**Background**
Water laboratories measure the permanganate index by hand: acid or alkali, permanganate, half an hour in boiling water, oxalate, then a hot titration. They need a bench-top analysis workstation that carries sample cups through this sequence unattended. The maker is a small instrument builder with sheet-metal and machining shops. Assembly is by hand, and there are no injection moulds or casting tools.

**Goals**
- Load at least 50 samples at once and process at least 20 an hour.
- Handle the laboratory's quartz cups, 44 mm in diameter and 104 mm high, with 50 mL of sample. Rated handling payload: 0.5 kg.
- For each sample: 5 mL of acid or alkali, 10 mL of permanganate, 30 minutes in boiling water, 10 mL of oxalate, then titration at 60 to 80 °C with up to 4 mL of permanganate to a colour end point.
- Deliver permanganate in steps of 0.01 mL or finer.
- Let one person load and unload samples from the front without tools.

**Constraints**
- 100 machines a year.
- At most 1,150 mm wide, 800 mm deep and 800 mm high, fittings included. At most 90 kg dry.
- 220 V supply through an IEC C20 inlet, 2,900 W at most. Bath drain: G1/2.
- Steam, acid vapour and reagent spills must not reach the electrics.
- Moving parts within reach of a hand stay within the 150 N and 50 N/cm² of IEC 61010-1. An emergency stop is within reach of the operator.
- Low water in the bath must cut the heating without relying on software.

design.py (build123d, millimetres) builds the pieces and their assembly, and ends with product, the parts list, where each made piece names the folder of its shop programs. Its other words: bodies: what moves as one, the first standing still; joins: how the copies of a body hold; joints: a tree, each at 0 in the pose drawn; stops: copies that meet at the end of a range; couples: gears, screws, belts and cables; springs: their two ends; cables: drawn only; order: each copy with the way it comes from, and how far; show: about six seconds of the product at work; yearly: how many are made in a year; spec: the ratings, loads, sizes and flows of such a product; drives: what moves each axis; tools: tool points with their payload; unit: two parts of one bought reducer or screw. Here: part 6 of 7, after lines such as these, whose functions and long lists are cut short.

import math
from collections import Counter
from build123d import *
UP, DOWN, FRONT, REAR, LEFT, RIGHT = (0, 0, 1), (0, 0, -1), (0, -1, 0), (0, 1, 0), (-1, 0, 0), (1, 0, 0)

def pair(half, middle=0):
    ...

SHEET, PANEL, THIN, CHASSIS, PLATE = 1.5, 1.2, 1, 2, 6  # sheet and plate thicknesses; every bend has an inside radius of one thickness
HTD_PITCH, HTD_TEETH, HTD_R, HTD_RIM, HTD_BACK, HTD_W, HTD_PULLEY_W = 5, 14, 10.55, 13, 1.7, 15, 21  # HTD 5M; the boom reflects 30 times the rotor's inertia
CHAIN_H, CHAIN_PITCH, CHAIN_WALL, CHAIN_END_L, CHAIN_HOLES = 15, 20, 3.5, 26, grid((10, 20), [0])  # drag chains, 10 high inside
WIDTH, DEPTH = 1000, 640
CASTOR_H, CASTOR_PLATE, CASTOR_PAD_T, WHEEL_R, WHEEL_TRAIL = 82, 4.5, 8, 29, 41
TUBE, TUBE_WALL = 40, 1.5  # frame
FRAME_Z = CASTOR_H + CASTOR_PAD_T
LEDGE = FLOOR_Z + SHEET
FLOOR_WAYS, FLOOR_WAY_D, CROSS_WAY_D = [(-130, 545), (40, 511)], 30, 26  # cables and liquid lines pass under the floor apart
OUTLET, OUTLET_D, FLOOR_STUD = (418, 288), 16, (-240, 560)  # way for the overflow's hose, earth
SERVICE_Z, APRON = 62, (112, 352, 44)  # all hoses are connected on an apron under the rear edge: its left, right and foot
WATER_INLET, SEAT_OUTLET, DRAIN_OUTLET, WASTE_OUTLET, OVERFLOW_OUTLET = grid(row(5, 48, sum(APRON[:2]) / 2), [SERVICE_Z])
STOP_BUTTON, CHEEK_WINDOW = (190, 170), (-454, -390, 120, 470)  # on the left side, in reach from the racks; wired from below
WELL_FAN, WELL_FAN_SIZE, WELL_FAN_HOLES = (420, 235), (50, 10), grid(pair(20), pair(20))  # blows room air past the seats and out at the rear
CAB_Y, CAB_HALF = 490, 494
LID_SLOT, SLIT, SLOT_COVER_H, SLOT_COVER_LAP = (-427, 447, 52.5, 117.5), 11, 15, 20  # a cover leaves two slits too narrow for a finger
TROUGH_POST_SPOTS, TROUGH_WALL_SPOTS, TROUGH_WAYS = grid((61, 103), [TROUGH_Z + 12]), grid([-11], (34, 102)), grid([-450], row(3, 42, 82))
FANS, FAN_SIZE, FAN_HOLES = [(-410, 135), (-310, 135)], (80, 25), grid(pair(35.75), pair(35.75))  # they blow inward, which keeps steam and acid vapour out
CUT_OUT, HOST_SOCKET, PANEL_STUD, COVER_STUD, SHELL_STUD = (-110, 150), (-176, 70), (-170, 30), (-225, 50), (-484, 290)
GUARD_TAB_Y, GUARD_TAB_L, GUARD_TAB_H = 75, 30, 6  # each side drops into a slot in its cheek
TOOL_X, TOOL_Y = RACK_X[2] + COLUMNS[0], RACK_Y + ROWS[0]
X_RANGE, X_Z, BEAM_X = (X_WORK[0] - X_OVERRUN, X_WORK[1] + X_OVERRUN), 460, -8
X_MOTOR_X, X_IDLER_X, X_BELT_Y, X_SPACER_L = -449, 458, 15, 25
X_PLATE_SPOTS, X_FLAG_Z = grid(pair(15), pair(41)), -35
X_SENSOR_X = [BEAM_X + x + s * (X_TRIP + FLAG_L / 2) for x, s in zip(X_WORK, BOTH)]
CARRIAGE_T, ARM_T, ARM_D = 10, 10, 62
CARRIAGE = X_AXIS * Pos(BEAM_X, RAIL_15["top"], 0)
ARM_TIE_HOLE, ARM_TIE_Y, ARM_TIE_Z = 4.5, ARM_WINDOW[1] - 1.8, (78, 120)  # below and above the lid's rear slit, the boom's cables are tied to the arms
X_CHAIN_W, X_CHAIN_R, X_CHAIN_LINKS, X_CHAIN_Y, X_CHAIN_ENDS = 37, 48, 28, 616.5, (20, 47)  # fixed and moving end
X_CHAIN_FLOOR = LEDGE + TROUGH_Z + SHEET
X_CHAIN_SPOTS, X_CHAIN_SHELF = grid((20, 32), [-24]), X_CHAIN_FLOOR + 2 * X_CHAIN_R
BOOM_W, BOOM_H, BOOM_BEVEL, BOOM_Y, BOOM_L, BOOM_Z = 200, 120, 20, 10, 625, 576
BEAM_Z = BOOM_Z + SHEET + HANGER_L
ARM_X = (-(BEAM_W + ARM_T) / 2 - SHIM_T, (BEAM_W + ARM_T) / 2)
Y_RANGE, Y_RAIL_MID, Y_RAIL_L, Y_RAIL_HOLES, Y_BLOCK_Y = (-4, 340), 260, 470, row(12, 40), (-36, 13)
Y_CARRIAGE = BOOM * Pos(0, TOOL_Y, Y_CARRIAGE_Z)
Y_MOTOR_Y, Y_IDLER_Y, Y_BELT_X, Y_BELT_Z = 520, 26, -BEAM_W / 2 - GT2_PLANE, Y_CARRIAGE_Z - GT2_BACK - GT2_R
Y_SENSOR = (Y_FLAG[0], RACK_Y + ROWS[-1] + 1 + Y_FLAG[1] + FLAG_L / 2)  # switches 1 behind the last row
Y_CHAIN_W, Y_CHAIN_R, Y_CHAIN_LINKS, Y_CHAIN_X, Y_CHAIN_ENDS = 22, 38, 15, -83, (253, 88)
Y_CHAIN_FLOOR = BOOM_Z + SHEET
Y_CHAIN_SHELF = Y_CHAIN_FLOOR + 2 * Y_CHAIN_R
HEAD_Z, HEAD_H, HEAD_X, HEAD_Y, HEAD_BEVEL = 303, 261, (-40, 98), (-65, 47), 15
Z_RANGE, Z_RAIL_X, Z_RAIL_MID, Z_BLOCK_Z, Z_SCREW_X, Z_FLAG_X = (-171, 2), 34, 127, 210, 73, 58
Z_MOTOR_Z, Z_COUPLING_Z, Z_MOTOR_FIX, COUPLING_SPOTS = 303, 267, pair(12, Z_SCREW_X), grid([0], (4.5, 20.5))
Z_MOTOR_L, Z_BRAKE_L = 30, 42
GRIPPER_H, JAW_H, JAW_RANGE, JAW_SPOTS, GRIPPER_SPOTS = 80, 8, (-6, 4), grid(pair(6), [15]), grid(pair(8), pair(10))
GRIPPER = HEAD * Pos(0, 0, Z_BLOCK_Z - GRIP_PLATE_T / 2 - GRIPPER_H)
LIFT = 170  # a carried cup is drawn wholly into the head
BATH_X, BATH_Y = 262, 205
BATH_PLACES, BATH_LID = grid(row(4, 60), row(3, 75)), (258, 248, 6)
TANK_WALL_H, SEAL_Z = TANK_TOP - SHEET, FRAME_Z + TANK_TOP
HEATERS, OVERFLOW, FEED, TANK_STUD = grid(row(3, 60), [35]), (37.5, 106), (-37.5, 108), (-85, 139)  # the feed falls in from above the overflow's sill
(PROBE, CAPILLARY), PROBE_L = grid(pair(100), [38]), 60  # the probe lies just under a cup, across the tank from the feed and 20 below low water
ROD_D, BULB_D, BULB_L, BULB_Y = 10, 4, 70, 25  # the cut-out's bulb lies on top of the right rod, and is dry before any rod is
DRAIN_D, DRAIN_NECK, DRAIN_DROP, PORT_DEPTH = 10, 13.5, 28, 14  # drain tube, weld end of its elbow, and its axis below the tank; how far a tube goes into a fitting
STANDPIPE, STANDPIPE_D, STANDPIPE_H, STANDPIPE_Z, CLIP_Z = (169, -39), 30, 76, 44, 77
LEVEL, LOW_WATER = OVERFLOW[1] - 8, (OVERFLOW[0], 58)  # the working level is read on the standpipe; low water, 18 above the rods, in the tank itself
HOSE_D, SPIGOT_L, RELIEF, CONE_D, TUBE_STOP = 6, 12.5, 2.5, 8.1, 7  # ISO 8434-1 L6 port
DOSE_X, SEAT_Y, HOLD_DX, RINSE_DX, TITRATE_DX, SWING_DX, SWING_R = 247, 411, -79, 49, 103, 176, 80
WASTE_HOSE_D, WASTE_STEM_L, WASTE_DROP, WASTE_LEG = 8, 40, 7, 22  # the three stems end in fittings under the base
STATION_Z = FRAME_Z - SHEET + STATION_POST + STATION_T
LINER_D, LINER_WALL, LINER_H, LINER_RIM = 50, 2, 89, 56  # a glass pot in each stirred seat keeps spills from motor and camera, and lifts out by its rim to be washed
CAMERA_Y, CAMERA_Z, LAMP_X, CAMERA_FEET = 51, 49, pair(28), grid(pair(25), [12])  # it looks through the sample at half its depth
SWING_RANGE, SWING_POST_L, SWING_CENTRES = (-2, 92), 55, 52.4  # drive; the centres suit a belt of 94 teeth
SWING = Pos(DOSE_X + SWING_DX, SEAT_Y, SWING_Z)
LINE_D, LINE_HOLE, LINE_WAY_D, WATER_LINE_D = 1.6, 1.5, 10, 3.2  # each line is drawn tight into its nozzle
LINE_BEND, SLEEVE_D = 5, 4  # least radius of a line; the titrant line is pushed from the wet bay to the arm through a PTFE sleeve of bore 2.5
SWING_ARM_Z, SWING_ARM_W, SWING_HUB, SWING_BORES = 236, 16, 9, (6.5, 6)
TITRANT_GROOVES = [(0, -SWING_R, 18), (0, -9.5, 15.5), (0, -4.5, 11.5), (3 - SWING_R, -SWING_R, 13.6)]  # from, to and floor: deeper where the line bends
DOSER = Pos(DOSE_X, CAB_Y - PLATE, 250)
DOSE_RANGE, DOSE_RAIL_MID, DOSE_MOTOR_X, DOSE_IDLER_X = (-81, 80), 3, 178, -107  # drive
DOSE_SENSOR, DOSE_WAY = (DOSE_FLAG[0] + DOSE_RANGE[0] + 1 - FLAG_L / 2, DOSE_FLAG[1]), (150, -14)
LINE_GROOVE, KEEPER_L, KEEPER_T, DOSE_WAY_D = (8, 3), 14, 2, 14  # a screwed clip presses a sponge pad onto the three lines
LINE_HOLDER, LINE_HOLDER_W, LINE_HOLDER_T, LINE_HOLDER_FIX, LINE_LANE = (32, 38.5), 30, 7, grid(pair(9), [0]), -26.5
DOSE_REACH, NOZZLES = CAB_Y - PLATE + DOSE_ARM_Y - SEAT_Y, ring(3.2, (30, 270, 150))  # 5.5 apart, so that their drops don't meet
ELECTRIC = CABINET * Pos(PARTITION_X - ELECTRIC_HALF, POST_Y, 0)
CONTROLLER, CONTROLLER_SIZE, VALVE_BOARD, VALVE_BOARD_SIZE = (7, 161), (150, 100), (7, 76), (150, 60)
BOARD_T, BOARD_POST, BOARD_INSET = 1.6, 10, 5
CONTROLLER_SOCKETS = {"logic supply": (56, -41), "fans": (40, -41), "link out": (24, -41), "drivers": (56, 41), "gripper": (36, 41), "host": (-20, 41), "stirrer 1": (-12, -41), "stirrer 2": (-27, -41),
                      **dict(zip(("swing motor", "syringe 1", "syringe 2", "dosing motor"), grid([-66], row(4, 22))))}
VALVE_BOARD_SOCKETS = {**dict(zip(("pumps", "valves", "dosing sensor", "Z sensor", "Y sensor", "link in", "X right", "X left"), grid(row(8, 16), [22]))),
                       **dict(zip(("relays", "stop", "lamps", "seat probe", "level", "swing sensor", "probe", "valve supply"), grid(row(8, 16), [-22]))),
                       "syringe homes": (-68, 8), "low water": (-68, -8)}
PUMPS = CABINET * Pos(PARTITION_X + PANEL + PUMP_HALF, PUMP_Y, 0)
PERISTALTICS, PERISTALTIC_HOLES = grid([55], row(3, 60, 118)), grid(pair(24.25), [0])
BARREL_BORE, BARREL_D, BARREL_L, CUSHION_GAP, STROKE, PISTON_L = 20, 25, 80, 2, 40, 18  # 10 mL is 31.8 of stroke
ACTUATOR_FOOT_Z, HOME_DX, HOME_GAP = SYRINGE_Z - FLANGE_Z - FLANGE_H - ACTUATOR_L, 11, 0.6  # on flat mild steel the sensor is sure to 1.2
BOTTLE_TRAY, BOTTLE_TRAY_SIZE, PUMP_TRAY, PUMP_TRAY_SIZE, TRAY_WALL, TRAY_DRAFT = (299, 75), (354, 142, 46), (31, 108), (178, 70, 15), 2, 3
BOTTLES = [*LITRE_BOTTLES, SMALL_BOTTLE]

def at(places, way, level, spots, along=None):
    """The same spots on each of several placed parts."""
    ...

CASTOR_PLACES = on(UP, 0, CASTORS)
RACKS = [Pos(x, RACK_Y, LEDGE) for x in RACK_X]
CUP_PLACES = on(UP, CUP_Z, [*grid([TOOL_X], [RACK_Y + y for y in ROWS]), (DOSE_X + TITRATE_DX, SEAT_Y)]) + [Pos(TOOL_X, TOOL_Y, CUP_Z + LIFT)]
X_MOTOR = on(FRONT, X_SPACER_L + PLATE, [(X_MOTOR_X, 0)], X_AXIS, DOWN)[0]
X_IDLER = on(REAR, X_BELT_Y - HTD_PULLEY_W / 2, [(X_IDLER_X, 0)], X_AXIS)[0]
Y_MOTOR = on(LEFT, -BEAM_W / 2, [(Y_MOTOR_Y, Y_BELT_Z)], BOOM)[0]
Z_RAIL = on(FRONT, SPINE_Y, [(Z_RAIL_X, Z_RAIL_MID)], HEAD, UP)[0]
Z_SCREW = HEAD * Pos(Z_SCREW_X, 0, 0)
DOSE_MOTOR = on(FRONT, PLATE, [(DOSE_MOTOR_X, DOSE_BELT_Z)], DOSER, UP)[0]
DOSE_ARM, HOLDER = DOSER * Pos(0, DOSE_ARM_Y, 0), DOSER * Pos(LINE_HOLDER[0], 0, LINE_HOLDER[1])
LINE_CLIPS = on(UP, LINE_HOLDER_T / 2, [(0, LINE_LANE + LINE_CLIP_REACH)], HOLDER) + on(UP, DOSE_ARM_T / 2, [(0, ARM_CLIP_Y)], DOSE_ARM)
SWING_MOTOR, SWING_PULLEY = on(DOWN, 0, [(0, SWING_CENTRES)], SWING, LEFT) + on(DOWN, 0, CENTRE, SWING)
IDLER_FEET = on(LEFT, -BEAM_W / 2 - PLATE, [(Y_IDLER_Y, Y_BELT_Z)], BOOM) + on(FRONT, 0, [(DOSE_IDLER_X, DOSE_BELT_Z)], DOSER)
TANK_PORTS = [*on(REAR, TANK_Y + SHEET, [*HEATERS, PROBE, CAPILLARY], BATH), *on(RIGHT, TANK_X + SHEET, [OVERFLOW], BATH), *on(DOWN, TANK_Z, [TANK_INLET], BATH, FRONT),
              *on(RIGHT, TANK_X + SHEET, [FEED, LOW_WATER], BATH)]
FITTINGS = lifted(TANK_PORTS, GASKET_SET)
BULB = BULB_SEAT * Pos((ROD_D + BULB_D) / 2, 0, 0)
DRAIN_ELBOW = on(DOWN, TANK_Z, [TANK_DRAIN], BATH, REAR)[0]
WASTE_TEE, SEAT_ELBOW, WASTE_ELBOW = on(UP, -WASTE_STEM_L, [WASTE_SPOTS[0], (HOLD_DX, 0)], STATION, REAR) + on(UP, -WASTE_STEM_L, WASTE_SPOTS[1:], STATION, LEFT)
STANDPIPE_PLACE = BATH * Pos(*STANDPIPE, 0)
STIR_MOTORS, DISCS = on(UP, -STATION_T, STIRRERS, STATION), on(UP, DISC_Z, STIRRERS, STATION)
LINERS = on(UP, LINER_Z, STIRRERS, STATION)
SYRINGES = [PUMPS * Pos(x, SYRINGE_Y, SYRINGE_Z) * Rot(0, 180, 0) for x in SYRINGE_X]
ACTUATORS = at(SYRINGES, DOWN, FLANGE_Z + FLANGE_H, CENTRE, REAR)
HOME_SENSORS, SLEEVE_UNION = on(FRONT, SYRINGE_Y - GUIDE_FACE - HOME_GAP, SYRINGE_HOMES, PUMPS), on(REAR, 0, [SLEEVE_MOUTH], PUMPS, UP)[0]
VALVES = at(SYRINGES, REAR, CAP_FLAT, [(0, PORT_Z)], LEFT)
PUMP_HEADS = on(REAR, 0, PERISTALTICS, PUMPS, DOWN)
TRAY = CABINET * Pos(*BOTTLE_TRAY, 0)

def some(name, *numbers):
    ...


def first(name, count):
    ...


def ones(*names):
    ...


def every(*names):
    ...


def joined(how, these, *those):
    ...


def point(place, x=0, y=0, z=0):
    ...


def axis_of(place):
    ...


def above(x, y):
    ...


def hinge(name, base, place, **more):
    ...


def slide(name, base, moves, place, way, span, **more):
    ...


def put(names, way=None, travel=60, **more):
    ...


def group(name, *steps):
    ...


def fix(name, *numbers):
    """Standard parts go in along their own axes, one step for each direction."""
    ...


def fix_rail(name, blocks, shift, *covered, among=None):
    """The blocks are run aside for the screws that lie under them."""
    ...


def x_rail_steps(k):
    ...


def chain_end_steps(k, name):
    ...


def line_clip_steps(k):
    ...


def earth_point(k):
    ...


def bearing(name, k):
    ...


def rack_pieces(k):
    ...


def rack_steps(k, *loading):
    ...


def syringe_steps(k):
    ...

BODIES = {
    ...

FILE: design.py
    "head": ones("Y carriage", "Belt clamp", "Home flag", "Y chain bracket", "Head spine", "Head floor", "Head lid", "Head cover", "Head gland", "Z rail", "Z motor plate", "Z motor")
    + first("Y block", 2) + first("Z bearing outer", 3) + first("Buffer", 2) + some("Slot sensor", 4) + ones("Y chain end") + some("Chain nut", 7, 8) + some("Chain end screw", 7, 8)
    + every("Y block screw", "Y clamp screw", "Y flag screw", "Y chain screw", "Neck dowel", "Neck screw", "Spine screw", "Z rail screw", "Z sensor screw", "Z motor screw", "Head cover screw",
            "Keeper washer", "Keeper screw", "Spine dowel"),
    "z screw": ones("Lead screw", "Z screw nut", "Coupling", "Z motor shaft") + first("Z screw ring", 2) + first("Z bearing inner", 3) + every("Coupling screw"),
    "gripper": ones("Z block", "Z slide", "Gripper plate", "Lead nut", "Gripper") + some("Home flag", 2)
    + every("Z block screw", "Z slide dowel", "Z slide screw", "Z flag screw", "Lead nut screw", "Gripper dowel", "Gripper screw"),
    "rear jaw": ones("Rear jaw", "Finger") + some("Finger pad", 1, 2) + some("Finger screw", 1, 2),
    "front jaw": ["Front jaw-1", "Finger-2"] + some("Finger pad", 3, 4) + some("Finger screw", 3, 4),
    "grip motor": ones("Gripper pinion"),
    "cup": ["Cup-9", "Stir bar-9"],
    "dosing slide": ones("Dosing block", "Dosing slide", "Dosing arm", "Dosing nozzle") + ["Belt clamp-2", "Home flag-3", "Line keeper-2", "Line clip-2"] + some("Line clip screw", 3, 4)
    + every("Dosing block screw", "Dosing clamp screw", "Dosing flag screw", "Dosing arm screw"),
    "dosing motor": ["Small motor shaft-1", "Pulley-2", "Pulley screw-2"],
    "dosing idler": ["Idler wheel-2"],
    "titration arm": ones("Swing shaft", "Swing ring", "Swing sleeve", "Swing pulley", "Flag collar", "Flag pin", "Collar screw", "Titration arm", "Hub screw", "Titrant keeper")
    + first("Swing bearing inner", 2) + ["Pulley screw-4"] + every("Titrant keeper screw"),
    "swing motor": ["Small motor shaft-2", "Pulley-3", "Pulley screw-3"],
    **{f"stirrer {k}": [f"{name}-{k}" for name in ("Stirrer shaft", "Stirrer disc", "Disc screw")] + some("Magnet", 2 * k - 1, 2 * k) for k in (1, 2)},
    **{f"piston {k}": [f"{name}-{k}" for name in ("Actuator rod", "Piston", "Piston seal", "Rod guide", "Guide pin", "Rod guide screw")] for k in (1, 2)},
    "pot 1": ["Seat liner-1"], "pot 2": ["Seat liner-2", "Cup-8", "Stir bar-8"],
}

TUBES = first("Cross tube", 2) + first("End tube", 2)
JOINS = [
    # MIG on the frame, stitch welds ground flush on the base, TIG on the tank and the boom's cover, hot air on the racks, in a jig that pins their cup holes
    *joined("weld", TUBES, *first("Frame rail", 2)), *joined("weld", some("Castor pad", 1, 3), "Frame rail-1"), *joined("weld", some("Castor pad", 2, 4), "Frame rail-2"),
    *joined("weld", some("Castor pad", 1, 2), "End tube-1"), *joined("weld", some("Castor pad", 3, 4), "End tube-2"), *joined("weld", TUBES + first("Floor spout", 2), "Floor-1"),
    *joined("weld", ["Cross tube-2", "End tube-2"], "Well plate-1"), *joined("weld", ["Frame rail-1", "End tube-1", "End tube-2"], "Skirt-1"),
    *joined("weld", ones("Left cheek", "Right cheek"), "Skirt-1", "Floor-1"), *joined("weld", first("Boom end", 2), "Boom cover-1"),
    *joined("weld", ones("Tank end", "Tank port end"), "Tank body-1", "Tank rim-1"), *joined("weld", ones("Tank rim", "Drain elbow"), "Tank body-1"), *joined("glue", ones("Rim seal") + first("Seat seal", 3), "Bath surround-1"),
    *[j for k in (1, 2, 3) for j in joined("weld", rack_pieces(k)[3:5], *rack_pieces(k)[:3], *rack_pieces(k)[5:])],
    ["Front strip-1", "Frame rail-1", "glue"], ["Splash collar-1", "Bath surround-1", "glue"], *joined("glue", first("Guard side", 2), "Guard front-1"),
    *[[f"Guard strip-{k}", f"Guard side-{k}", "glue"] for k in (1, 2)], *[[f"Finger pad-{k}", f"Finger-{(k + 1) // 2}", "press"] for k in range(1, 5)],
    *[[f"Magnet-{k}", f"Stirrer disc-{(k + 1) // 2}", "glue"] for k in range(1, 5)],
    *[j for name, sheet in (("Floor nut", "Floor"), ("Station standoff", "Well plate"), ("Clip nut", "Right cheek"), ("Tray nut", "Boom tray"), ("Shell nut", "Cabinet shell"), ("Lid nut", "Cabinet lid"),
                            ("Hatch nut", "Rear cover"), ("Inlet nut", "Mains panel"), ("Breaker bracket nut", "Breaker bracket"), ("Partition nut", "Partition"), ("Board standoff", "Electrical plate"),
                            ("Surround nut", "Bath surround"), ("Boom dowel", "Boom beam"), ("Neck dowel", "Y carriage"), ("Stop nut", "Station plate"), ("Flag pin", "Flag collar"),
                            ("Gear nut", "Electrical plate"), ("Driver nut", "Electrical plate"), ("Pump panel nut", "Pump panel"), ("Pump nut", "Pump panel"), ("Lid pin nut", "Tank rim"),
                            ("Slot cover nut", "Slot cover"), ("X rail pin", "X beam"), ("Z slide dowel", "Gripper plate"), ("Gripper dowel", "Gripper plate"))
      for j in joined("press", every(name), f"{sheet}-1")],
    *[[stud, sheet, "press"] for stud, sheet in zip(every("Earth stud"), ones("Electrical plate", "Rear cover", "Floor", "Cabinet shell", "Tank rim", "Mains panel"))],
    *[j for k, sheet in enumerate(ones("Chain trough", "X chain bracket", "Boom tray", "Y chain bracket"), 1) for j in joined("press", some("Chain nut", 2 * k - 1, 2 * k), sheet)],
    *joined("press", some("Spine dowel", 1, 3), "Head floor-1"), *joined("press", some("Spine dowel", 2, 4), "Head lid-1"), *joined("press", some("Spine dowel", 5, 6), "Z motor plate-1"),
    *joined("press", some("Tank nut", 1, 2), "Tank end-1"), *joined("press", some("Tank nut", 3, 4), "Tank port end-1"), *[[f"Beam dowel-{k}", f"Post-{k}", "press"] for k in (1, 2)],
    *joined("press", first("X bearing outer", 2), "X idler-1"), *joined("press", some("Z bearing outer", 2, 3), "Head lid-1"),
    ["Z bearing inner-1", "Lead screw-1", "press"], *joined("press", first("Swing bearing outer", 2), "Swing housing-1"),
    ["Dosing nozzle-1", "Dosing arm-1", "press"], *[[f"Line keeper-{k}", f"Line clip-{k}", "glue"] for k in (1, 2)],  # each pad comes off with its clip
    *[[f"Arm dowel-{k}", f"Boom arm-{(k + 1) // 2}", "press"] for k in range(1, 5)], *[[f"Guide pin-{k}", f"Rod guide-{k}", "press"] for k in (1, 2)],
    ["Waste elbow-1", "Holding seat-1", "press"], ["Waste tee-1", "Waste cup-1", "press"], ["Waste elbow-2", "Waste cup-2", "press"],  # pushed on: seal and collet grip each stem all round
    *joined("tie", first("Signal cable tie", 2), "Boom arm-1"), *joined("tie", first("Motor cable tie", 2), "Boom arm-2"),
    *joined("clamp", first("Phial clip", 2), "Heater-3", "Cut-out phial-1"),
    *joined("clamp", ones("Pipe clip", "Level sensor"), "Standpipe-1"), ["Band heater-1", "Holding seat-1", "clamp"],
    *joined("clamp", ones("Contactor", "Terminals"), "DIN rail-1"), ["Breaker-1", "Breaker rail-1", "clamp"],
    ["Cup support-1", "Tank body-1", "rests"], ["Bath lid-1", "Tank rim-1", "rests"], *joined("rests", first("Cup", 7), "Rack floor-3"), ["Cup-8", "Seat liner-2", "rests"],
    *joined("rests", ones("Bottle tray", "Pump tray"), "Floor-1"),
    *[[f"Stir bar-{k}", f"Cup-{k}", "rests"] for k in range(1, 10)], *joined("rests", first("Litre bottle", 3) + ones("Bottle"), "Bottle tray-1"),
]

OVER_BATH = above(BATH_X + BATH_PLACES[9][0], BATH_Y + BATH_PLACES[9][1])
JOINTS = [
    slide("X", "frame", "boom", CARRIAGE, RIGHT, X_RANGE), slide("Y", "boom", "head", Y_CARRIAGE, REAR, Y_RANGE), slide("Z", "head", "gripper", Z_RAIL, UP, Z_RANGE),
    slide("grip", "gripper", "rear jaw", GRIPPER, REAR, JAW_RANGE), slide("second jaw", "gripper", "front jaw", GRIPPER, FRONT, JAW_RANGE),
    slide("cup", "gripper", "cup", CUP_PLACES[8], UP, (-LIFT, 0), comes_out=True, after={**OVER_BATH, "grip": JAW_RANGE[1]}, holds_by=["Finger pad-1", "Cup-9"]),
    slide("dosing slide", "frame", "dosing slide", DOSER, RIGHT, DOSE_RANGE), hinge("titration arm", "frame", SWING, range=SWING_RANGE),
    hinge("x motor", "frame", X_MOTOR), hinge("x idler", "frame", X_IDLER), hinge("y motor", "boom", Y_MOTOR), hinge("y idler", "boom", IDLER_FEET[0]), hinge("z screw", "head", Z_SCREW),
    hinge("grip motor", "gripper", GRIPPER),
    hinge("dosing motor", "frame", DOSE_MOTOR), hinge("dosing idler", "frame", IDLER_FEET[1]), hinge("swing motor", "frame", SWING_MOTOR),
    *[hinge(f"stirrer {k}", "frame", place) for k, place in enumerate(STIR_MOTORS, 1)],
    *[slide(f"syringe {k}", "frame", f"piston {k}", place, UP, (0, STROKE)) for k, place in enumerate(ACTUATORS, 1)],
    # With the boom parked over the bath, a rack lifts off its domes and leaves by the open top, or else by the front; only the first way is a joint
    *[slide(f"rack {k}", "frame", f"rack {k}", place, UP, (0, BOOM_Z), loose=True, after={"X": X_RANGE[1]}) for k, place in enumerate(RACKS, 1)],
    *[slide(f"pot {k}", "frame", f"pot {k}", place, UP, (0, LINER_H + 50), loose=True, after={"dosing slide": HOLD_DX, "titration arm": 90}) for k, place in enumerate(LINERS, 1)],
    *[hinge(f"castor {k}", "frame", place) for k, place in enumerate(CASTOR_PLACES, 1)],
    *[hinge(f"wheel {k}", f"castor {k}", place) for k, place in enumerate(at(CASTOR_PLACES, REAR, 0, [(-WHEEL_TRAIL, WHEEL_R)]), 1)],
]
X_TURN, GT2_TURN, Z_LEAD = HTD_TEETH * HTD_PITCH, 40, 4  # travel for one turn of the motor

# Set screws, axles, the lead screw's nut, the fans' nuts and all screws on motors and moving bodies get medium threadlocker.
# Clinch nuts, studs and standoffs go into each sheet before it is welded and coated; the order lists some of them later
ORDER = [
    put("Frame rail-1"), put(TUBES, REAR), put("Frame rail-2", REAR), put(first("Castor pad", 4), DOWN), put("Floor-1", UP), put(first("Floor spout", 2), DOWN), put("Well plate-1", DOWN), put("Skirt-1", FRONT, 660),
    put(ones("Left cheek", "Right cheek"), UP, 100), *fix("Floor nut"), *fix("Station standoff"), *fix("Clip nut"),
    *[put(some("Castor plate", k) + some("Castor fork", k) + some("Castor wheel", k), DOWN) for k in range(1, 5)], *fix("Castor screw"),
    put("Front strip-1", UP, 100), put(first("Floor grommet", 2), UP), put(first("Tube bush", 3), RIGHT), put("Outlet grommet-1", DOWN),
    put(ones("Water inlet", "Drain valve", "Overflow union") + first("Waste union", 2), REAR), *fix("Outlet nut"), *fix("Water inlet nut"), *fix("Rack dome"), *earth_point(3),
    put("Well fan-1", UP, 140), *fix("Well fan screw"), *fix("Well fan nut"), put("Stop button-1", LEFT), put("Panel nut-1", path=[[60, 0, 0], [0, 0, -110]]),
    # posts, pumps and electrics
    put(first("Post", 2), UP, 100), *fix("Post screw"),
    group("partition", put("Partition-1"), *fix("Partition nut"), put("Partition grommet-1", RIGHT)), put("@partition", REAR, 150), put(every("Partition screw"), path=[[0, 0, 15], [-60, 0, 0]]),
    group("pumps", put("Pump panel-1"), *fix("Pump panel nut"), *fix("Pump nut"), put("Panel grommet-1", REAR), put(first("Peristaltic pump", 3), REAR, 100), *fix("Pump screw"),
          put(first("Home sensor", 2), FRONT), *fix("Home sensor nut"), put("Sleeve union-1", REAR), *fix("Sleeve union nut")),
    put("@pumps", path=[[0, 0, 9], [0, 150, 0]]), *fix("Pump panel screw"), *syringe_steps(1), *syringe_steps(2),
    group("electrics", put("Electrical plate-1"), *fix("Board standoff"), *fix("Gear nut"), *fix("Driver nut"), *earth_point(1),
          group("breaker bracket", put("Breaker bracket-1"), *fix("Breaker bracket nut")), put("@breaker bracket", REAR), *fix("Breaker bracket screw"), put(ones("DIN rail", "Breaker rail"), REAR), *fix("DIN rail screw"),
          *[put(name, RIGHT, 120) for name in ones("Breaker", "Contactor", "Terminals")], put(first("Driver", 3) + first("Heater relay", 2), REAR, 100), *fix("Driver screw"), *fix("Relay screw"),
          put(ones("Controller board", "Valve board"), REAR, 100), *fix("Board screw")),
    put("@electrics", UP, 440), *fix("Electrical post screw"), *fix("Electrical wall screw"),
    group("supply", put("Power supply-1"), put("Supply plate-1", FRONT), *fix("Supply screw")), put("@supply", REAR, 150), *fix("Supply plate screw"),
    group("trough", put("Chain trough-1"), *fix("Chain nut", 1, 2), put(first("Trough grommet", 3), UP)), put("@trough", UP, 230), *fix("Trough screw"),
    group("mains", put("Mains panel-1"), *fix("Inlet nut"), *earth_point(6), put(ones("Mains inlet", "Host socket"), REAR), *fix("Inlet screw"), put(["Panel nut-2", "Cut-out-1"], FRONT), *fix("Cut-out nut")),
    put("Mains pillar-1", REAR), put("@mains", REAR, 80), *fix("Mains panel screw"),
    # X axis
    *fix("Beam dowel"), group("x beam", put("X beam-1"), *fix("X rail pin")), put("@x beam", FRONT), *fix("X beam screw"), *x_rail_steps(1),
    put(some("Stop pin", 1, 2) + some("Slot sensor", 1, 2), REAR, 130), *fix("X sensor screw"), put(first("X motor spacer", 4) + ones("X idler foot"), REAR, 130),
    group("x drive", put("X motor plate-1"), put(ones("X motor", "X motor shaft"), REAR), *fix("X motor screw"), put("X pulley-1", FRONT), *fix("X pulley screw")), put("@x drive", REAR, 130), *fix("X plate screw"),
    group("x idler", put("X idler-1"), put(bearing("X", 1), FRONT), put("X idler sleeve-1", REAR), put(bearing("X", 2), REAR)), put("@x idler", REAR, 130), *fix("X idler axle"),
    put("X belt-1", in_place="threaded"), put("X belt grip-1", path=[[0, 0, -3], [0, 60, 0]]), put("X belt cap-1", UP, 100), *fix("X cap screw"), *x_rail_steps(2),
    group("carriage", put("X carriage-1"), *[step for k in (1, 2) for step in (group(f"arm {k}", put(f"Boom arm-{k}"), *fix("Arm dowel", 2 * k - 1, 2 * k)), put(f"@arm {k}", REAR))],
          *fix("Arm screw"), put("X flag-1", FRONT), *fix("X flag screw")),
    put("@carriage", path=[[0, 30, 0], [0, 0, 220]]), put(every("X block screw"), REAR, 130), put(every("X grip screw"), REAR, 130), put("X chain-1", path=[[0, 0, 20], [0, 100, 0]]), put(first("Chain end screw", 2), UP, 220),
    group("x chain end", put("X chain bracket-1"), *chain_end_steps(2, "X chain end")), put("@x chain end", REAR, 130), *fix("X chain screw"),
    group("slot cover", put("Slot cover-1"), *fix("Slot cover nut")), put("@slot cover", RIGHT, 950),
    put(ones("Bottle tray", "Pump tray"), REAR, 150),
    # bath and seats
    put("Pipe clip-1", UP, 100), *fix("Clip screw"), group("standpipe", put("Standpipe-1"), put("Hose nut-1", DOWN)), put("@standpipe", UP, 120), put("Level sensor-1", UP),
    group("tank", put("Tank body-1"), put("Drain elbow-1", DOWN), put("Tank end-1", LEFT), put("Tank port end-1", RIGHT), put("Tank rim-1", UP), *fix("Tank nut"), *fix("Lid pin nut"), *fix("Lid pin"), *earth_point(5),
          *[put(f"Gasket-{k}", axis_of(place), 20) for k, place in enumerate(TANK_PORTS, 1)], put("Hose elbow-2", DOWN), *fix("Fitting nut", 7),
          put(first("Heater", 3) + ones("Bath probe", "Capillary gland"), REAR, 230), *[put(f"Fitting nut-{k}", path=[[0, -210, 0], [0, 0, 110]]) for k in (1, 2, 3)], put(some("Fitting nut", 4, 5), FRONT, 70),
          put(ones("Hose elbow", "Feed elbow", "Low-water switch"), RIGHT), *fix("Fitting nut", 6, 8, 9)),
    put("@tank", UP, 160), *fix("Tank screw"),
    # The cut-out is already on the mains panel. Its phial, 4 across, is led down through the floor grommet and the tube bush, through the loose gland screw and the gland, and is clipped on in the open tank
    put("Cut-out phial-1", path=[[CAPILLARY[0] - HEATERS[2][0], 0, 0], [0, 0, FRAME_Z + CAPILLARY[1] - point(BULB)[2]], [0, 170, 0], [0, 0, 110]]), put("Gland screw-1", path=[[0, 60, 0], [0, 0, 110]]),
    *[put(f"Phial clip-{k}", path=[[0, -102 - BULB_Y - y, 0], [0, 0, 110]]) for k, y in ((2, 22), (1, -22))], put("Cup support-1", UP, 110),
    group("stations", put("Station plate-1"), *fix("Stop nut"), put(["Buffer-3", "Line grommet-1"], UP), *[put([f"Stirrer motor-{k}", f"Stirrer shaft-{k}"], DOWN) for k in (1, 2)], *fix("Stirrer motor screw"),
          put(first("Stirrer disc", 2), UP), *fix("Disc screw"), *fix("Magnet"), put(first("Stirrer seat", 2), UP), *fix("Seat screw"), put(first("Seat insulator", 3), UP),
          group("holding seat", put("Holding seat-1"), *fix("Seat earth washer"), *fix("Seat earth screw")), put("@holding seat", UP),
          *fix("Holding seat screw"), put("Band heater-1", UP, 80), put(first("Waste cup", 2), UP, 110), *fix("Waste cup nut"), put("Slot sensor-6", UP, 110), *fix("Swing sensor screw"),
          put(ones("Camera bracket", "Light screen"), UP, 110), *fix("Camera bracket screw"), put(ones("Camera") + first("Lamp", 2), UP), *fix("Camera screw"), put(first("Swing pillar", 4), UP, 110), *fix("Pillar foot screw")),
    put("@stations", UP, 140), *fix("Station screw"), put(first("Waste elbow", 2) + ones("Waste tee"), DOWN, 30),
    group("swing drive", put("Swing housing-1"), put(bearing("Swing", 1), DOWN), put("Swing sleeve-1", UP), put(bearing("Swing", 2), UP), put("Swing plate-1", DOWN), *fix("Housing screw"), put("Swing shaft-1", UP, 100),
          put(["Small motor-2", "Small motor shaft-2"], UP, 100), *fix("Swing motor screw"), put("Swing ring-1", DOWN), put(["Swing pulley-1", "Pulley-3"], DOWN), *fix("Pulley screw", 3, 4),
          put("Swing belt-1", in_place="wound"), put("Flag collar-1", DOWN), *fix("Collar screw"), *fix("Flag pin")),
    put("@swing drive", UP, 120), *fix("Swing plate screw"),
    # cabinet, deck and dosing slide
    group("shell", put("Cabinet shell-1"), *fix("Shell nut"), *earth_point(4)), put("@shell", UP, 580), *fix("Shell screw"), *fix("Shell foot screw"),
    group("lid", put("Cabinet lid-1"), *fix("Lid nut")), put("@lid", UP, 160), *fix("Lid screw"), *fix("Slot cover screw"),
    group("surround", put("Bath surround-1"), *fix("Surround nut"), put(ones("Rim seal") + first("Seat seal", 3), DOWN, 100)),
    put("@surround", UP, 450), *fix("Surround screw", 1, 2), put(some("Surround screw", 3, 4), DOWN, 70), put("Bath lid-1", UP), put("Splash collar-1", UP), put(first("Seat liner", 2), UP, 100),
    group("doser", put("Dosing plate-1"), put(ones("Dosing rail", "Dosing block"), FRONT), *fix_rail("Dosing rail screw", ["Dosing block-1"], (70, 0, 0), 4, 5), put(some("Stop pin", 5, 6) + ["Slot sensor-5"], FRONT), *fix("Dosing sensor screw"),
          group("dosing slide", put("Dosing slide-1"), put("Home flag-3", REAR), *fix("Dosing flag screw")), put("@dosing slide", FRONT),
          *fix("Dosing block screw"), put("Idler foot-2", FRONT), put(["Idler hub-2", "Idler wheel-2"], FRONT), *fix("Idler axle", 2),
          put("Line holder-1", FRONT), *fix("Line holder screw"), *line_clip_steps(1), put("Dosing grommet-1", FRONT)),
    put("@doser", path=[[0, -10, 0], [0, 0, 360]]), *fix("Dosing plate screw"), put(["Small motor-1", "Small motor shaft-1"], REAR, 180), *fix("Dosing motor screw"), put("Pulley-2", FRONT, 30),
    *fix("Pulley screw", 2), put("Dosing belt-1", in_place="wound"), put("Belt clamp-2", path=[[0, 0, 1.5], [0, -30, 0]]), *fix("Dosing clamp screw"),
    put("Dosing box-1", UP, 360), *fix("Dosing box screw"),
    group("dosing arm", put("Dosing arm-1"), put("Dosing nozzle-1", UP)), put("@dosing arm", FRONT), *fix("Dosing arm screw"), *line_clip_steps(2), put("Cup-8", UP, 130), put("Stir bar-8", UP, 130),
    put("Titration arm-1", UP), *fix("Hub screw"), put("Titrant keeper-1", UP), *fix("Titrant keeper screw"),
    # boom and head
    group("boom", put("Boom beam-1"), put(ones("Y rail") + first("Y block", 2), DOWN), *fix_rail("Y rail screw", first("Y block", 2), (0, 200, 0), 1, 2, 3), put(some("Stop pin", 3, 4) + ["Slot sensor-3"], DOWN), *fix("Y sensor screw"),
          put(ones("Y motor plate", "Y idler plate"), LEFT), *fix("Y plate screw"), put(ones("Y motor", "Y motor shaft"), RIGHT, 110), *fix("Y motor screw"), put("Pulley-1", LEFT), *fix("Pulley screw", 1),
          put("Idler foot-1", LEFT), put(ones("Idler hub", "Idler wheel"), LEFT), *fix("Idler axle", 1),
          group("y carriage", put("Y carriage-1"), *fix("Neck dowel"), put("Home flag-1", UP), *fix("Y flag screw"),
                group("y chain end", put("Y chain bracket-1"), *chain_end_steps(4, "Y chain end")), put("@y chain end", UP), *fix("Y chain screw")),
          put("@y carriage", DOWN), *fix("Y block screw"), put("Y belt-1", in_place="threaded"), put("Belt clamp-1", path=[[0, 0, -1.5], [-30, 0, 0]]), *fix("Y clamp screw"),
          put(first("Tray hanger", 4), DOWN),
          group("tray", put("Boom tray-1"), *fix("Tray nut"), *chain_end_steps(3, "Y chain")), put("@tray", DOWN), *fix("Tray screw")),
    put("@boom", UP, 130), *fix("Boom dowel"), put("Boom shim-1", UP), *fix("Boom screw"),

    group("head", put("Head spine-1"), put(ones("Z rail", "Z block"), FRONT), *fix_rail("Z rail screw", ["Z block-1"], (0, 0, -100), 8, 9), put("Slot sensor-4", FRONT), *fix("Z sensor screw"),
          group("z slide", put("Gripper plate-1"), *fix("Gripper dowel"), *fix("Z slide dowel"), put("Z slide-1", REAR), *fix("Z slide screw"), put("Home flag-2", REAR), *fix("Z flag screw"),
                put(ones("Lead screw", "Lead nut"), UP, 230), *fix("Lead nut screw"), put(bearing("Z", 1), DOWN), put(ones("Gripper", "Gripper pinion", "Rear jaw", "Front jaw"), DOWN), *fix("Gripper screw"),
                *[step for k in (1, 2) for step in (group(f"finger {k}", put(f"Finger-{k}"), put(some("Finger pad", 2 * k - 1, 2 * k), UP)), put(f"@finger {k}", DOWN))], *fix("Finger screw")),
          put("@z slide", FRONT), *fix("Z block screw"),
          group("head floor", put("Head floor-1"), put("Buffer-1", UP)), put("@head floor", DOWN),
          group("head lid", put("Head lid-1"), put(bearing("Z", 2), UP), put(bearing("Z", 3), UP), *fix("Keeper washer"), *fix("Keeper screw"), put("Head gland-1", UP), put("Buffer-2", DOWN)),
          put("Z screw ring-1", UP, 80), put("@head lid", UP, 100),
          put("Z screw ring-2", UP, 80), *fix("Z screw nut"), put("Coupling-1", UP, 80),
          group("z drive", put("Z motor plate-1"), put(ones("Z motor", "Z motor shaft"), UP), *fix("Z motor screw")), put("@z drive", UP), *fix("Spine dowel"), *fix("Spine screw"), *fix("Coupling screw"),
          put("Head cover-1", FRONT, 130), *fix("Head cover screw")),
    put("@head", path=[[0, 12, 0], [0, 0, -120], [0, -200, 0]]), *fix("Neck screw"), put(first("Signal cable tie", 2) + first("Motor cable tie", 2), in_place="tied"),
    group("boom cover", put("Boom cover-1"), put("Boom end-1", FRONT), put("Boom end-2", REAR)), put("@boom cover", UP, 130), *fix("Boom cover screw"),
    # rear, guard and racks
    group("rear", put("Rear cover-1"), *fix("Hatch nut"), *earth_point(2), put(first("Fan", 2), FRONT), *fix("Fan screw"), *fix("Fan nut")),
    put("@rear", REAR), *fix("Rear screw"), put(first("Litre bottle", 3) + ones("Bottle"), path=[[0, 0, BOTTLE_TRAY_SIZE[2]], [0, 160, 0]]), put("Hatch-1", REAR), put(first("Thumb screw", 4), REAR),
    group("guard", put("Guard front-1"), put(first("Guard side", 2), REAR), put(first("Guard strip", 2), REAR)), put("@guard", path=[[0, 0, GUARD_TAB_H + 1], [0, -500, 0]]), *fix("Guard washer"), *fix("Guard screw"),
    group("carried cup", put("Cup-9"), put("Stir bar-9", UP, 110)), put("@carried cup", path=[[0, 0, -110], [0, -130, 0]]),
    *rack_steps(1), *rack_steps(2), *rack_steps(3, put(first("Cup", 7), UP, 90), put(first("Stir bar", 7), UP, 110)),
]


# ================================================================ cables and lines
def to(**move):
    return move


def laid(body, d, route):
    """A cable runs straight from corner to corner and rounds each. A corner is a point, or sets some of x, y and z, and its radius r."""
    way = []
    for corner in route:
        way.append(Vector([corner.get(k, v) for k, v in zip("xyz", way[-1])] if isinstance(corner, dict) else corner))
    radii = [corner.get("r", 4 * d) if isinstance(corner, dict) else 4 * d for corner in route]
    runs = [b - a for a, b in zip(way, way[1:])]
    turns = [0, *(math.tan(math.radians(u.get_angle(v)) / 2) for u, v in zip(runs, runs[1:])), 0]
    room = [(run.length - 0.2) / (a + b or 1) for run, a, b in zip(runs, turns, turns[1:])]
    points = [(way[0], runs[0])]
    for k, (u, v) in enumerate(zip(runs, runs[1:]), 1):
        reach = min(radii[k], room[k - 1], room[k]) * turns[k]
        points += [(way[k] - u.normalized() * reach, u), (way[k] + v.normalized() * reach, v)]
    return [[body, [round(c, 2) for c in p], [round(c, 3) for c in u.normalized()]] for p, u in points + [(way[-1], runs[-1])]]


def cable(d, finish, *route, **onward):
    """Its route on the frame, then on each moving body in turn."""
    return {"d": d, "finish": finish, "through": laid("frame", d, route) + [p for body, more in onward.items() for p in laid(body.replace("_", " "), d, more)]}


def plug(name):
    middle, (u, v) = (CONTROLLER, CONTROLLER_SOCKETS[name]) if name in CONTROLLER_SOCKETS else (VALVE_BOARD, VALVE_BOARD_SOCKETS[name])
    return point(ELECTRIC, middle[0] - u, BOARD_POST - CHASSIS + BOARD_T, middle[1] + v)


def under_floor(k, across, up, level):
    """Down through a floor grommet, beside the middle of its bundle."""
    x, y = FLOOR_WAYS[k]
    return to(y=y + across, z=level + up), to(x=x + up), to(z=FRAME_Z + TUBE / 2 + up)


def bight(ends, links, radius):
    """Where the loop of a chain reaches furthest."""
    return (sum(ends) - CHAIN_PITCH * links + math.pi * radius) / 2 - radius


def x_chain(lane, d, u, v):
    """Up through the trough's middle grommet at u, v, along the trough, and round the loop of the X chain."""
    x, y, level = TROUGH_WAYS[1][0] + u, CAB_Y + TROUGH_WAYS[1][1] + v, X_CHAIN_FLOOR + CHAIN_H / 2
    back = 2 * (CAB_Y + TROUGH_WALL_SPOTS[1][1]) - lane
    return (to(x=x, y=y), to(z=378), to(x=-405, y=back), to(x=-360, z=X_CHAIN_FLOOR + d / 2), to(x=0), to(x=90, z=level), to(y=lane),
            to(x=bight(X_CHAIN_ENDS, X_CHAIN_LINKS, X_CHAIN_R), r=X_CHAIN_R), to(z=X_CHAIN_Z, r=X_CHAIN_R), to(x=-165))


def up_the_arms(lane, level, arm, off, z):
    """From the X chain, and up through the lid's rear slit in the ties of one arm: off is the distance from its right face, or if negative from its left."""
    x = BEAM_X + ARM_X[arm] + math.copysign(ARM_T / 2, off) + off
    return (X_CHAIN_ENDS[1], lane, X_CHAIN_Z), to(x=96), to(z=level), to(x=x), to(y=CAB_Y + LID_SLOT[3] - SLIT / 2, z=528), to(z=z)


def along_the_tray(lane, turn):
    return to(y=568), to(y=545, z=TRAY_RUN_Z), to(y=turn), to(x=lane), to(y=Y_CHAIN_ENDS[0])


def y_chain(lane, turn, level, x):
    """Round the loop of the Y chain, down behind the carriage and under the belt."""
    return (lane, 85, TRAY_RUN_Z), to(y=bight(Y_CHAIN_ENDS, Y_CHAIN_LINKS, Y_CHAIN_R), r=Y_CHAIN_R), to(z=Y_CHAIN_Z, r=Y_CHAIN_R), to(y=turn), to(z=level), to(x=x)


def from_bottle(k, x, y, z):
    return point(TRAY, *BOTTLES[k], TRAY_WALL + 3), to(z=z), to(x=140, y=y), to(x=x)


def pump_port(k, hand):
    """1 is the lower, suction port."""
    return point(PUMP_HEADS[k], 8 * hand, -32, 14)


def valve_port(k, hand):
    return point(VALVES[k], 4 * hand, -14, 10)


def waste_port(place, hand):
    return point(place, hand * (WASTE_LEG - PORT_DEPTH), 0, -WASTE_DROP)


def to_apron(outlet):
    return (outlet[0], DEPTH - 40, SERVICE_Z), to(y=DEPTH - 25 + PORT_DEPTH)


def dosing_line(k, *route):
    """Past the bottles into the dosing box, through the line holder, and in a rolling loop that gives the slide its whole travel."""
    step, lane = 2.6 * (1 - k), point(HOLDER)[1] + LINE_LANE + 1.8 * (k - 1)
    tip = (DOSE_X + NOZZLES[k][0], SEAT_Y + NOZZLES[k][1])
    upper, groove = (point(clip)[2] - LINE_GROOVE[1] + LINE_D / 2 for clip in LINE_CLIPS)
    lower = groove + 2 * LINE_BEND + 0.2
    loop = (upper - lower) / 2
    return cable(LINE_D, LINE, *route, to(y=498), to(x=DOSE_X + DOSE_WAY[0] + step), to(z=239), to(y=lane), to(z=upper), to(x=DOSE_X - 66, r=loop), to(z=lower, r=loop), to(x=DOSE_X - 50),
                 dosing_slide=[(DOSE_X - 10, lane, lower), to(x=tip[0], r=LINE_BEND), to(z=groove, r=LINE_BEND), to(y=tip[1], r=LINE_BEND), to(z=241.5)])


X_CHAIN_Z, TRAY_RUN_Z, Y_CHAIN_Z = (z + CHAIN_H / 2 for z in (X_CHAIN_SHELF, Y_CHAIN_FLOOR, Y_CHAIN_SHELF))
TIE_BOW_Z = X_Z + ARM_TIE_Z[1] + 26  # from the upper ties, the head's cables bow down to the tray
HEATER_Z, WELL_Z, VALVE_LINE_Z, LENS_Z = FRAME_Z + HEATERS[0][1], 98, 348, STATION_Z + CAMERA_Z
MAINS, EARTH, POWER, SIGNAL, MOTOR, LINE = "#6b4226 rubber", "#7fae2c rubber", "#b02820 rubber", "#6f7278 rubber", "black rubber", "#f4f4f0 plastic"
RETURN_LEAD, SHEATH = "#22408c rubber", "#34363a rubber"  # all but the earth wires and the fans' leads have several cores
SLEEVE = to(y=509), to(x=37, z=225), to(z=104), to(x=118), to(x=140, z=94), to(x=380, r=40), to(y=SEAT_Y, r=25), to(x=DOSE_X + SWING_DX)
HEAD_LOOP_R, GRIPPER_BOW_R = 24, 20  # the gripper's cable flexes at each stroke, in its hanging loop and in the bow over its plug
TITRANT_Z = SWING_ARM_Z + TITRANT_GROOVES[0][2] + LINE_D / 2
CABLES = [
    # mains: inlet, breaker, contactor, supply, relays, heaters and earth
    cable(6, MAINS, (-138, 588, 186), to(y=567), to(x=-152, z=226), to(x=-166, y=612), to(z=249)),
    *[cable(3.2, MAINS, (x, 606, 334), to(z=347), to(x=x + 30, y=550), to(z=332)) for x in (-170, -160)],
    cable(4, MAINS, (-179, 606, 334), to(z=349), to(x=-226), to(z=195), to(x=-265), to(z=156.5)),
    cable(3.2, MAINS, (-124, 546, 251), to(z=213.5), to(y=532)),
    cable(3.2, MAINS, (-120, 552, 251), to(z=239), to(y=584), to(x=-116, z=270), to(y=604)),
    cable(3.2, MAINS, (-100, 604, 270), to(y=586), to(z=220), to(x=-149, y=550, z=213.5), to(y=532)),
    cable(3.2, MAINS, (-116, 546, 251), to(z=236), to(x=-92, y=530), to(z=261.5)),
    cable(3.2, EARTH, (-140, 588, 157), to(y=574), to(x=-217), to(y=545, z=153.5), to(y=520)),
    cable(3.2, EARTH, (-215, 514, 153.5), to(x=-92), to(x=-80, z=175), to(z=225), to(x=-97, z=245), to(z=261.5)),
    cable(3.2, EARTH, (-140, 588, LEDGE + PANEL_STUD[1]), to(y=577), to(x=PANEL_STUD[0]), to(y=622)),
    # the rear cover's earth lead and the fans' leads have 300 to spare, so that the cover can be stood aside
    cable(3.2, EARTH, (FLOOR_STUD[0] + 2, FLOOR_STUD[1], 143), to(x=-222), to(y=596), to(z=177), to(x=-420), to(y=618), to(x=-290), to(x=-260, y=612, z=LEDGE + COVER_STUD[1]), to(x=COVER_STUD[0]), to(y=624)),
    cable(3.2, EARTH, (-219, 514, 153.5), to(x=FLOOR_STUD[0]), to(y=534), to(y=FLOOR_STUD[1] - 12, z=140), to(y=FLOOR_STUD[1] - 2)),
    cable(3.2, EARTH, (FLOOR_STUD[0], FLOOR_STUD[1] + 2, 140), to(y=632), to(x=-470), to(z=200), to(x=-457, y=609), to(z=388), to(x=SHELL_STUD[0], z=406), to(z=LEDGE + SHELL_STUD[1]), to(y=623)),
    cable(7, MAINS, (-175, 532, 213.5), to(y=562), to(x=-160, z=176), (*FLOOR_WAYS[0], 158), to(z=FRAME_Z + TUBE / 2), to(x=202), to(y=505), to(y=470, z=FRAME_Z + 3.6), to(y=338), to(z=HEATER_Z - 10)),
    *[cable(7, MAINS, (BATH_X + x + 10, 338, HEATER_Z), to(x=BATH_X + x + 50)) for x, z in HEATERS[:2]],
    cable(3.2, EARTH, (192, 341, HEATER_Z), to(x=BATH_X + TANK_STUD[0], y=BATH_Y + TANK_STUD[1]), to(z=SEAL_Z - 16)),
    cable(3.2, EARTH, (178, 449, 155), to(x=211), to(y=436, z=128), to(y=SEAT_Y), to(x=199)),
    cable(1.5, "stainless steel", (CUT_OUT[0], 622, 259.5), to(z=226), to(x=-92, y=600), to(y=535.5, z=152), to(x=-130), to(z=FRAME_Z + TUBE / 2), to(x=132), to(y=352), to(x=335),
          point(FITTINGS[4], z=31), to(y=292), to(x=point(BULB)[0], y=280, z=point(BULB)[2]), point(BULB, z=BULB_L / 2)),  # the cut-out's capillary
    cable(4, MAINS, (-98, 532, 213.5), to(y=550), to(z=180), (-130, 539, 160), to(z=FRAME_Z + TUBE / 2), to(x=168), to(y=474), to(z=160), to(y=455)),
    # 24 V: drives through the contactor, boards, fans and the stop circuit
    cable(5, POWER, (-265, 575, 156.5), to(z=205), to(x=-236, y=588, z=250), to(z=349), to(x=-180, y=530), to(x=-120), to(z=332)),
    cable(5, POWER, (-134, 552, 251), to(z=233), to(y=596), to(x=-330), (-352, 580, 235.5), to(x=-375)),
    *[cable(d, finish, (x - 12, 580, z), to(x=x - 40)) for x in (-375, -415) for d, finish, z in ((5, POWER, 235.5), (3.5, SIGNAL, 265.5))],
    cable(3.5, POWER, plug("logic supply"), to(y=562), to(z=200), to(x=-265), to(z=156.5)),
    cable(3.5, POWER, plug("valve supply"), to(y=556), to(x=-269), to(z=156.5)),
    *[cable(1.6, finish, Vector(plug("fans")) + (pin, 0, 0), to(y=604), to(z=205 - pin), to(x=-450), to(y=625), to(x=FANS[1][0] + pin), to(z=226.5)) for finish, pin in ((POWER, 1.25), (RETURN_LEAD, -1.25))],
    *[cable(1.6, finish, (-350, y, 240), to(x=-370)) for finish, y in ((POWER, 625), (RETURN_LEAD, 627))],
    cable(4, POWER, plug("stop"), to(y=575), to(x=-190, z=165), to(x=-140.5, y=545), to(z=FRAME_Z + TUBE / 2), to(x=-340), to(x=-420, y=480), to(y=STOP_BUTTON[0]), to(z=STOP_BUTTON[1]), to(x=-458)),
    cable(3, POWER, Vector(plug("stop")) + (3, 0, 0), to(y=584), to(z=240), to(x=-128, y=588), to(z=287), to(y=572)),
    cable(3, POWER, plug("fans"), to(y=548), *under_floor(0, 0, 9.5, 176), to(x=450), to(y=515), to(x=454, y=495, z=WELL_Z), to(y=WELL_FAN[1]), to(x=445)),
    # links between boards, drivers, relays and host
    cable(3, SIGNAL, plug("link out"), to(y=538), to(z=plug("link in")[2]), plug("link in")),
    cable(3.5, SIGNAL, plug("drivers"), to(y=580), to(x=-350, z=265.5), to(x=-375)),
    cable(4, SIGNAL, plug("host"), to(y=570), to(x=-205, z=290), to(z=206), to(x=HOST_SOCKET[0], y=594), to(y=610)),
    cable(3, SIGNAL, plug("relays"), to(y=556), to(x=-175, z=189.5), to(y=532)), cable(3, SIGNAL, (-149, 532, 189.5), to(y=546), to(x=-124), to(y=532)),
    # X motor and X sensors
    cable(7, MOTOR, (-461, 580, 307.5), to(z=320), to(x=-447, y=616, z=340), to(z=385), to(x=X_MOTOR_X, y=625, z=408), to(z=426)),
    *[cable(2.5, SIGNAL, plug(name), to(y=y), to(x=-352), to(z=335), to(x=-446), to(z=366), to(y=508.5, z=384), to(z=z), to(x=x), to(z=X_Z + X_FLAG_Z - 6.7))
      for name, x, y, z in (("X left", X_SENSOR_X[0], 529, 407), ("X right", X_SENSOR_X[1], 533, 401))],
    # through the X chain to the boom and through the Y chain to the head, in chain-grade cable rated for a radius of 5 diameters
    cable(6, MOTOR, (-421, 580, 307.5), to(z=330), *x_chain(627.5, 6, -5, -7), boom=[*up_the_arms(627.5, 498, 1, -3, BEAM_Z + Y_BELT_Z), to(x=15.5, y=556), to(y=546)]),
    cable(6, MOTOR, (-381, 580, 307.5), to(z=328), to(x=-412, y=562), *x_chain(620.5, 6, 3, -4), boom=[*up_the_arms(620.5, 498, 1, 3, TIE_BOW_Z), *along_the_tray(-79, 515)],
          head=[*y_chain(-79, 152, 599, -36), to(y=40), to(x=55), to(z=HEAD_Z + Z_MOTOR_Z + Z_MOTOR_L + Z_BRAKE_L - 4.5), to(y=74)]),
    cable(4, SIGNAL, plug("gripper"), to(y=573), *x_chain(614, 4, -4, 1), boom=[*up_the_arms(614, 486, 0, 4.5, TIE_BOW_Z), *along_the_tray(-84.7, 521)],
          head=[*y_chain(-84.7, 156, 604, -43.3), to(y=56), to(z=407, r=HEAD_LOOP_R), to(x=-19.5, y=50)],
          gripper=[(4, 44, 493), to(z=537.5, r=GRIPPER_BOW_R), to(x=TOOL_X, y=78, r=GRIPPER_BOW_R), to(z=517)]),
    cable(2.5, SIGNAL, plug("Z sensor"), to(y=590), to(z=339), *x_chain(609, 2.5, 2, 5), boom=[*up_the_arms(609, 486, 0, -1.25, TIE_BOW_Z), *along_the_tray(-88.7, 525)],
          head=[*y_chain(-88.7, 157, 607.5, -39.9), to(y=56), to(z=546), to(x=45, y=46), to(y=131), to(z=516.5)]),
    cable(2.5, SIGNAL, plug("Y sensor"), to(y=596), to(z=339), *x_chain(605, 2.5, -2, 9), boom=[*up_the_arms(605, 486, 0, 1.25, 644), to(x=-46.5, y=556), to(y=470), to(x=-42, y=455), to(y=Y_SENSOR[1] + 3.5)]),
    # through the partition to pumps, valves and dosing slide
    *[cable(3.5, MOTOR, plug(f"syringe {k}"), to(x=-194, y=lane), to(z=245), to(x=-35), to(x=x, z=267), to(y=626), to(x=point(place)[0], z=LEDGE + ACTUATOR_FOOT_Z + 4.5), to(y=611))
      for k, lane, x, place in ((1, 528, -6.8, SYRINGES[0]), (2, 532.5, -2.8, SYRINGES[1]))],
    cable(4, SHEATH, plug("valves"), to(y=532.5, z=238), to(x=-35), to(x=-5, z=272), to(y=613), to(z=298), to(x=-21.8)), cable(4, SHEATH, (-21.8, 613, 308), to(x=12.2)),
    *[cable(2.5, SIGNAL, Vector(plug("syringe homes")) + (0, 0, pin), to(y=523.5), to(z=241.5 + pin), to(x=-46), to(x=point(place)[0], z=215), to(z=point(place)[2]), point(place, z=30))
      for place, pin in zip(HOME_SENSORS, pair(1.5))],
    cable(4, SHEATH, plug("pumps"), to(y=528, z=238), to(x=69)), *[cable(4, SHEATH, point(PUMPS, x, -34, z + 16), to(z=LEDGE + z + 44)) for x, z in PERISTALTICS[:2]],
    cable(3.5, MOTOR, plug("dosing motor"), to(x=-194, y=537), to(z=245), to(x=20), to(z=343), to(x=60, y=519.5), to(x=DOSE_X + DOSE_MOTOR_X), to(z=302.4)),
    cable(2.5, SIGNAL, plug("dosing sensor"), to(y=537, z=238), to(x=30), to(z=338), to(x=70, y=508), to(x=DOSE_X + DOSE_WAY[0]), to(z=233), to(y=475), to(x=372, y=478, z=223), to(x=DOSE_X + DOSE_SENSOR[0] + 3.5)),
    # under the floor to the bath and the seats
    cable(3, SIGNAL, plug("probe"), *under_floor(0, -5, 5.5, 180), to(x=128), to(y=368), point(FITTINGS[3], z=42), point(FITTINGS[3], z=22)),
    cable(3, SIGNAL, plug("seat probe"), *under_floor(0, -8.8, -3.6, 172), to(x=161), to(y=474), to(z=166), to(y=455)),
    cable(3, SIGNAL, plug("level"), *under_floor(0, 6.5, 0, 180), to(x=439), to(y=505), to(y=490, z=WELL_Z), to(y=300), to(x=444, y=222, z=122), to(x=431, y=212, z=FRAME_Z + LEVEL), to(y=194)),
    cable(3, SIGNAL, plug("low water"), *under_floor(0, 9.6, 0, 180), to(x=442.5), to(y=505), to(y=490, z=WELL_Z), to(y=305), point(FITTINGS[8], z=55), point(FITTINGS[8], z=20)),
    cable(3, SIGNAL, plug("swing sensor"), *under_floor(0, -1.5, 5.5, 180), to(x=268), to(y=478, z=121), to(x=423, y=468), to(y=433.7, z=119)),
    cable(3.5, MOTOR, plug("swing motor"), to(y=542), to(x=-196, z=215), *under_floor(0, 2.5, 5.5, 180), to(x=279), to(y=469), to(z=204), to(x=397)),
    *[cable(4, SHEATH, plug(f"stirrer {k}"), to(y=FLOOR_WAYS[0][1] + across), *under_floor(0, across, up, 180), to(x=point(place)[0]), to(y=490, z=97.5), to(y=431))
      for k, across, up, place in ((1, -4, -5.8, STIR_MOTORS[0]), (2, 6.6, 4.6, STIR_MOTORS[1]))],
    cable(4, SIGNAL, (HOST_SOCKET[0], 610, 197), to(y=590), to(x=-186, y=580, z=172), *under_floor(0, 0.3, -5.8, 172), to(x=290), to(y=455), to(z=129), to(x=350), to(z=LENS_Z - 15)),
    cable(4, SHEATH, plug("lamps"), *under_floor(0, 4.5, -5.8, 180), to(x=300), to(y=459), to(z=LENS_Z), to(x=315)), cable(4, SHEATH, (322, 458, LENS_Z + 20), to(z=LENS_Z + 36), to(x=378), to(z=LENS_Z + 20)),
    # bath water, in PFA tube: from the apron to pump 1, on to the tank's own feed port, and the link from the tank to the standpipe
    cable(WATER_LINE_D, LINE, (WATER_INLET[0], DEPTH - 5, SERVICE_Z), to(y=590), (43, 505, 80), to(z=pump_port(0, 1)[2]), to(x=127), to(y=576), pump_port(0, 1)),
    cable(WATER_LINE_D, LINE, pump_port(0, -1), to(x=127), to(y=513), to(x=43), to(z=106), to(x=118), to(x=140, z=94), to(x=434.5), to(y=295), to(y=265, z=118),
          to(x=point(FITTINGS[7], z=10.6)[0], y=208), to(z=FRAME_Z + FEED[1]), point(FITTINGS[7], 24 - PORT_DEPTH, 0, 10.6)),
    cable(HOSE_D, LINE, point(FITTINGS[6], 24 - PORT_DEPTH, 0, 10.6), to(y=66), to(x=point(STANDPIPE_PLACE)[0]), to(y=point(STANDPIPE_PLACE)[1], r=3 * HOSE_D), to(z=FRAME_Z + STANDPIPE_Z - SPIGOT_L + TUBE_STOP)),
    # overflow, tank drain, holding seat and waste cups fall to the apron; the overflow has no joint between the tank and its union
    cable(HOSE_D, LINE, point(FITTINGS[5], 24 - PORT_DEPTH, 0, 10.6), to(y=OUTLET[1] + 2), (*OUTLET, 140), to(z=78, r=3 * HOSE_D), to(x=OVERFLOW_OUTLET[0], y=385, z=74), *to_apron(OVERFLOW_OUTLET)),
    cable(DRAIN_D, LINE, point(DRAIN_ELBOW, 16, 0, DRAIN_DROP), to(y=290), *to_apron(DRAIN_OUTLET)),
    cable(WASTE_HOSE_D, LINE, waste_port(WASTE_ELBOW, 1), to(x=point(WASTE_TEE)[0]), waste_port(WASTE_TEE, -1)),
    *[cable(WASTE_HOSE_D, LINE, waste_port(place, 1), to(y=445), *to_apron(outlet)) for place, outlet in ((SEAT_ELBOW, SEAT_OUTLET), (WASTE_TEE, WASTE_OUTLET))],
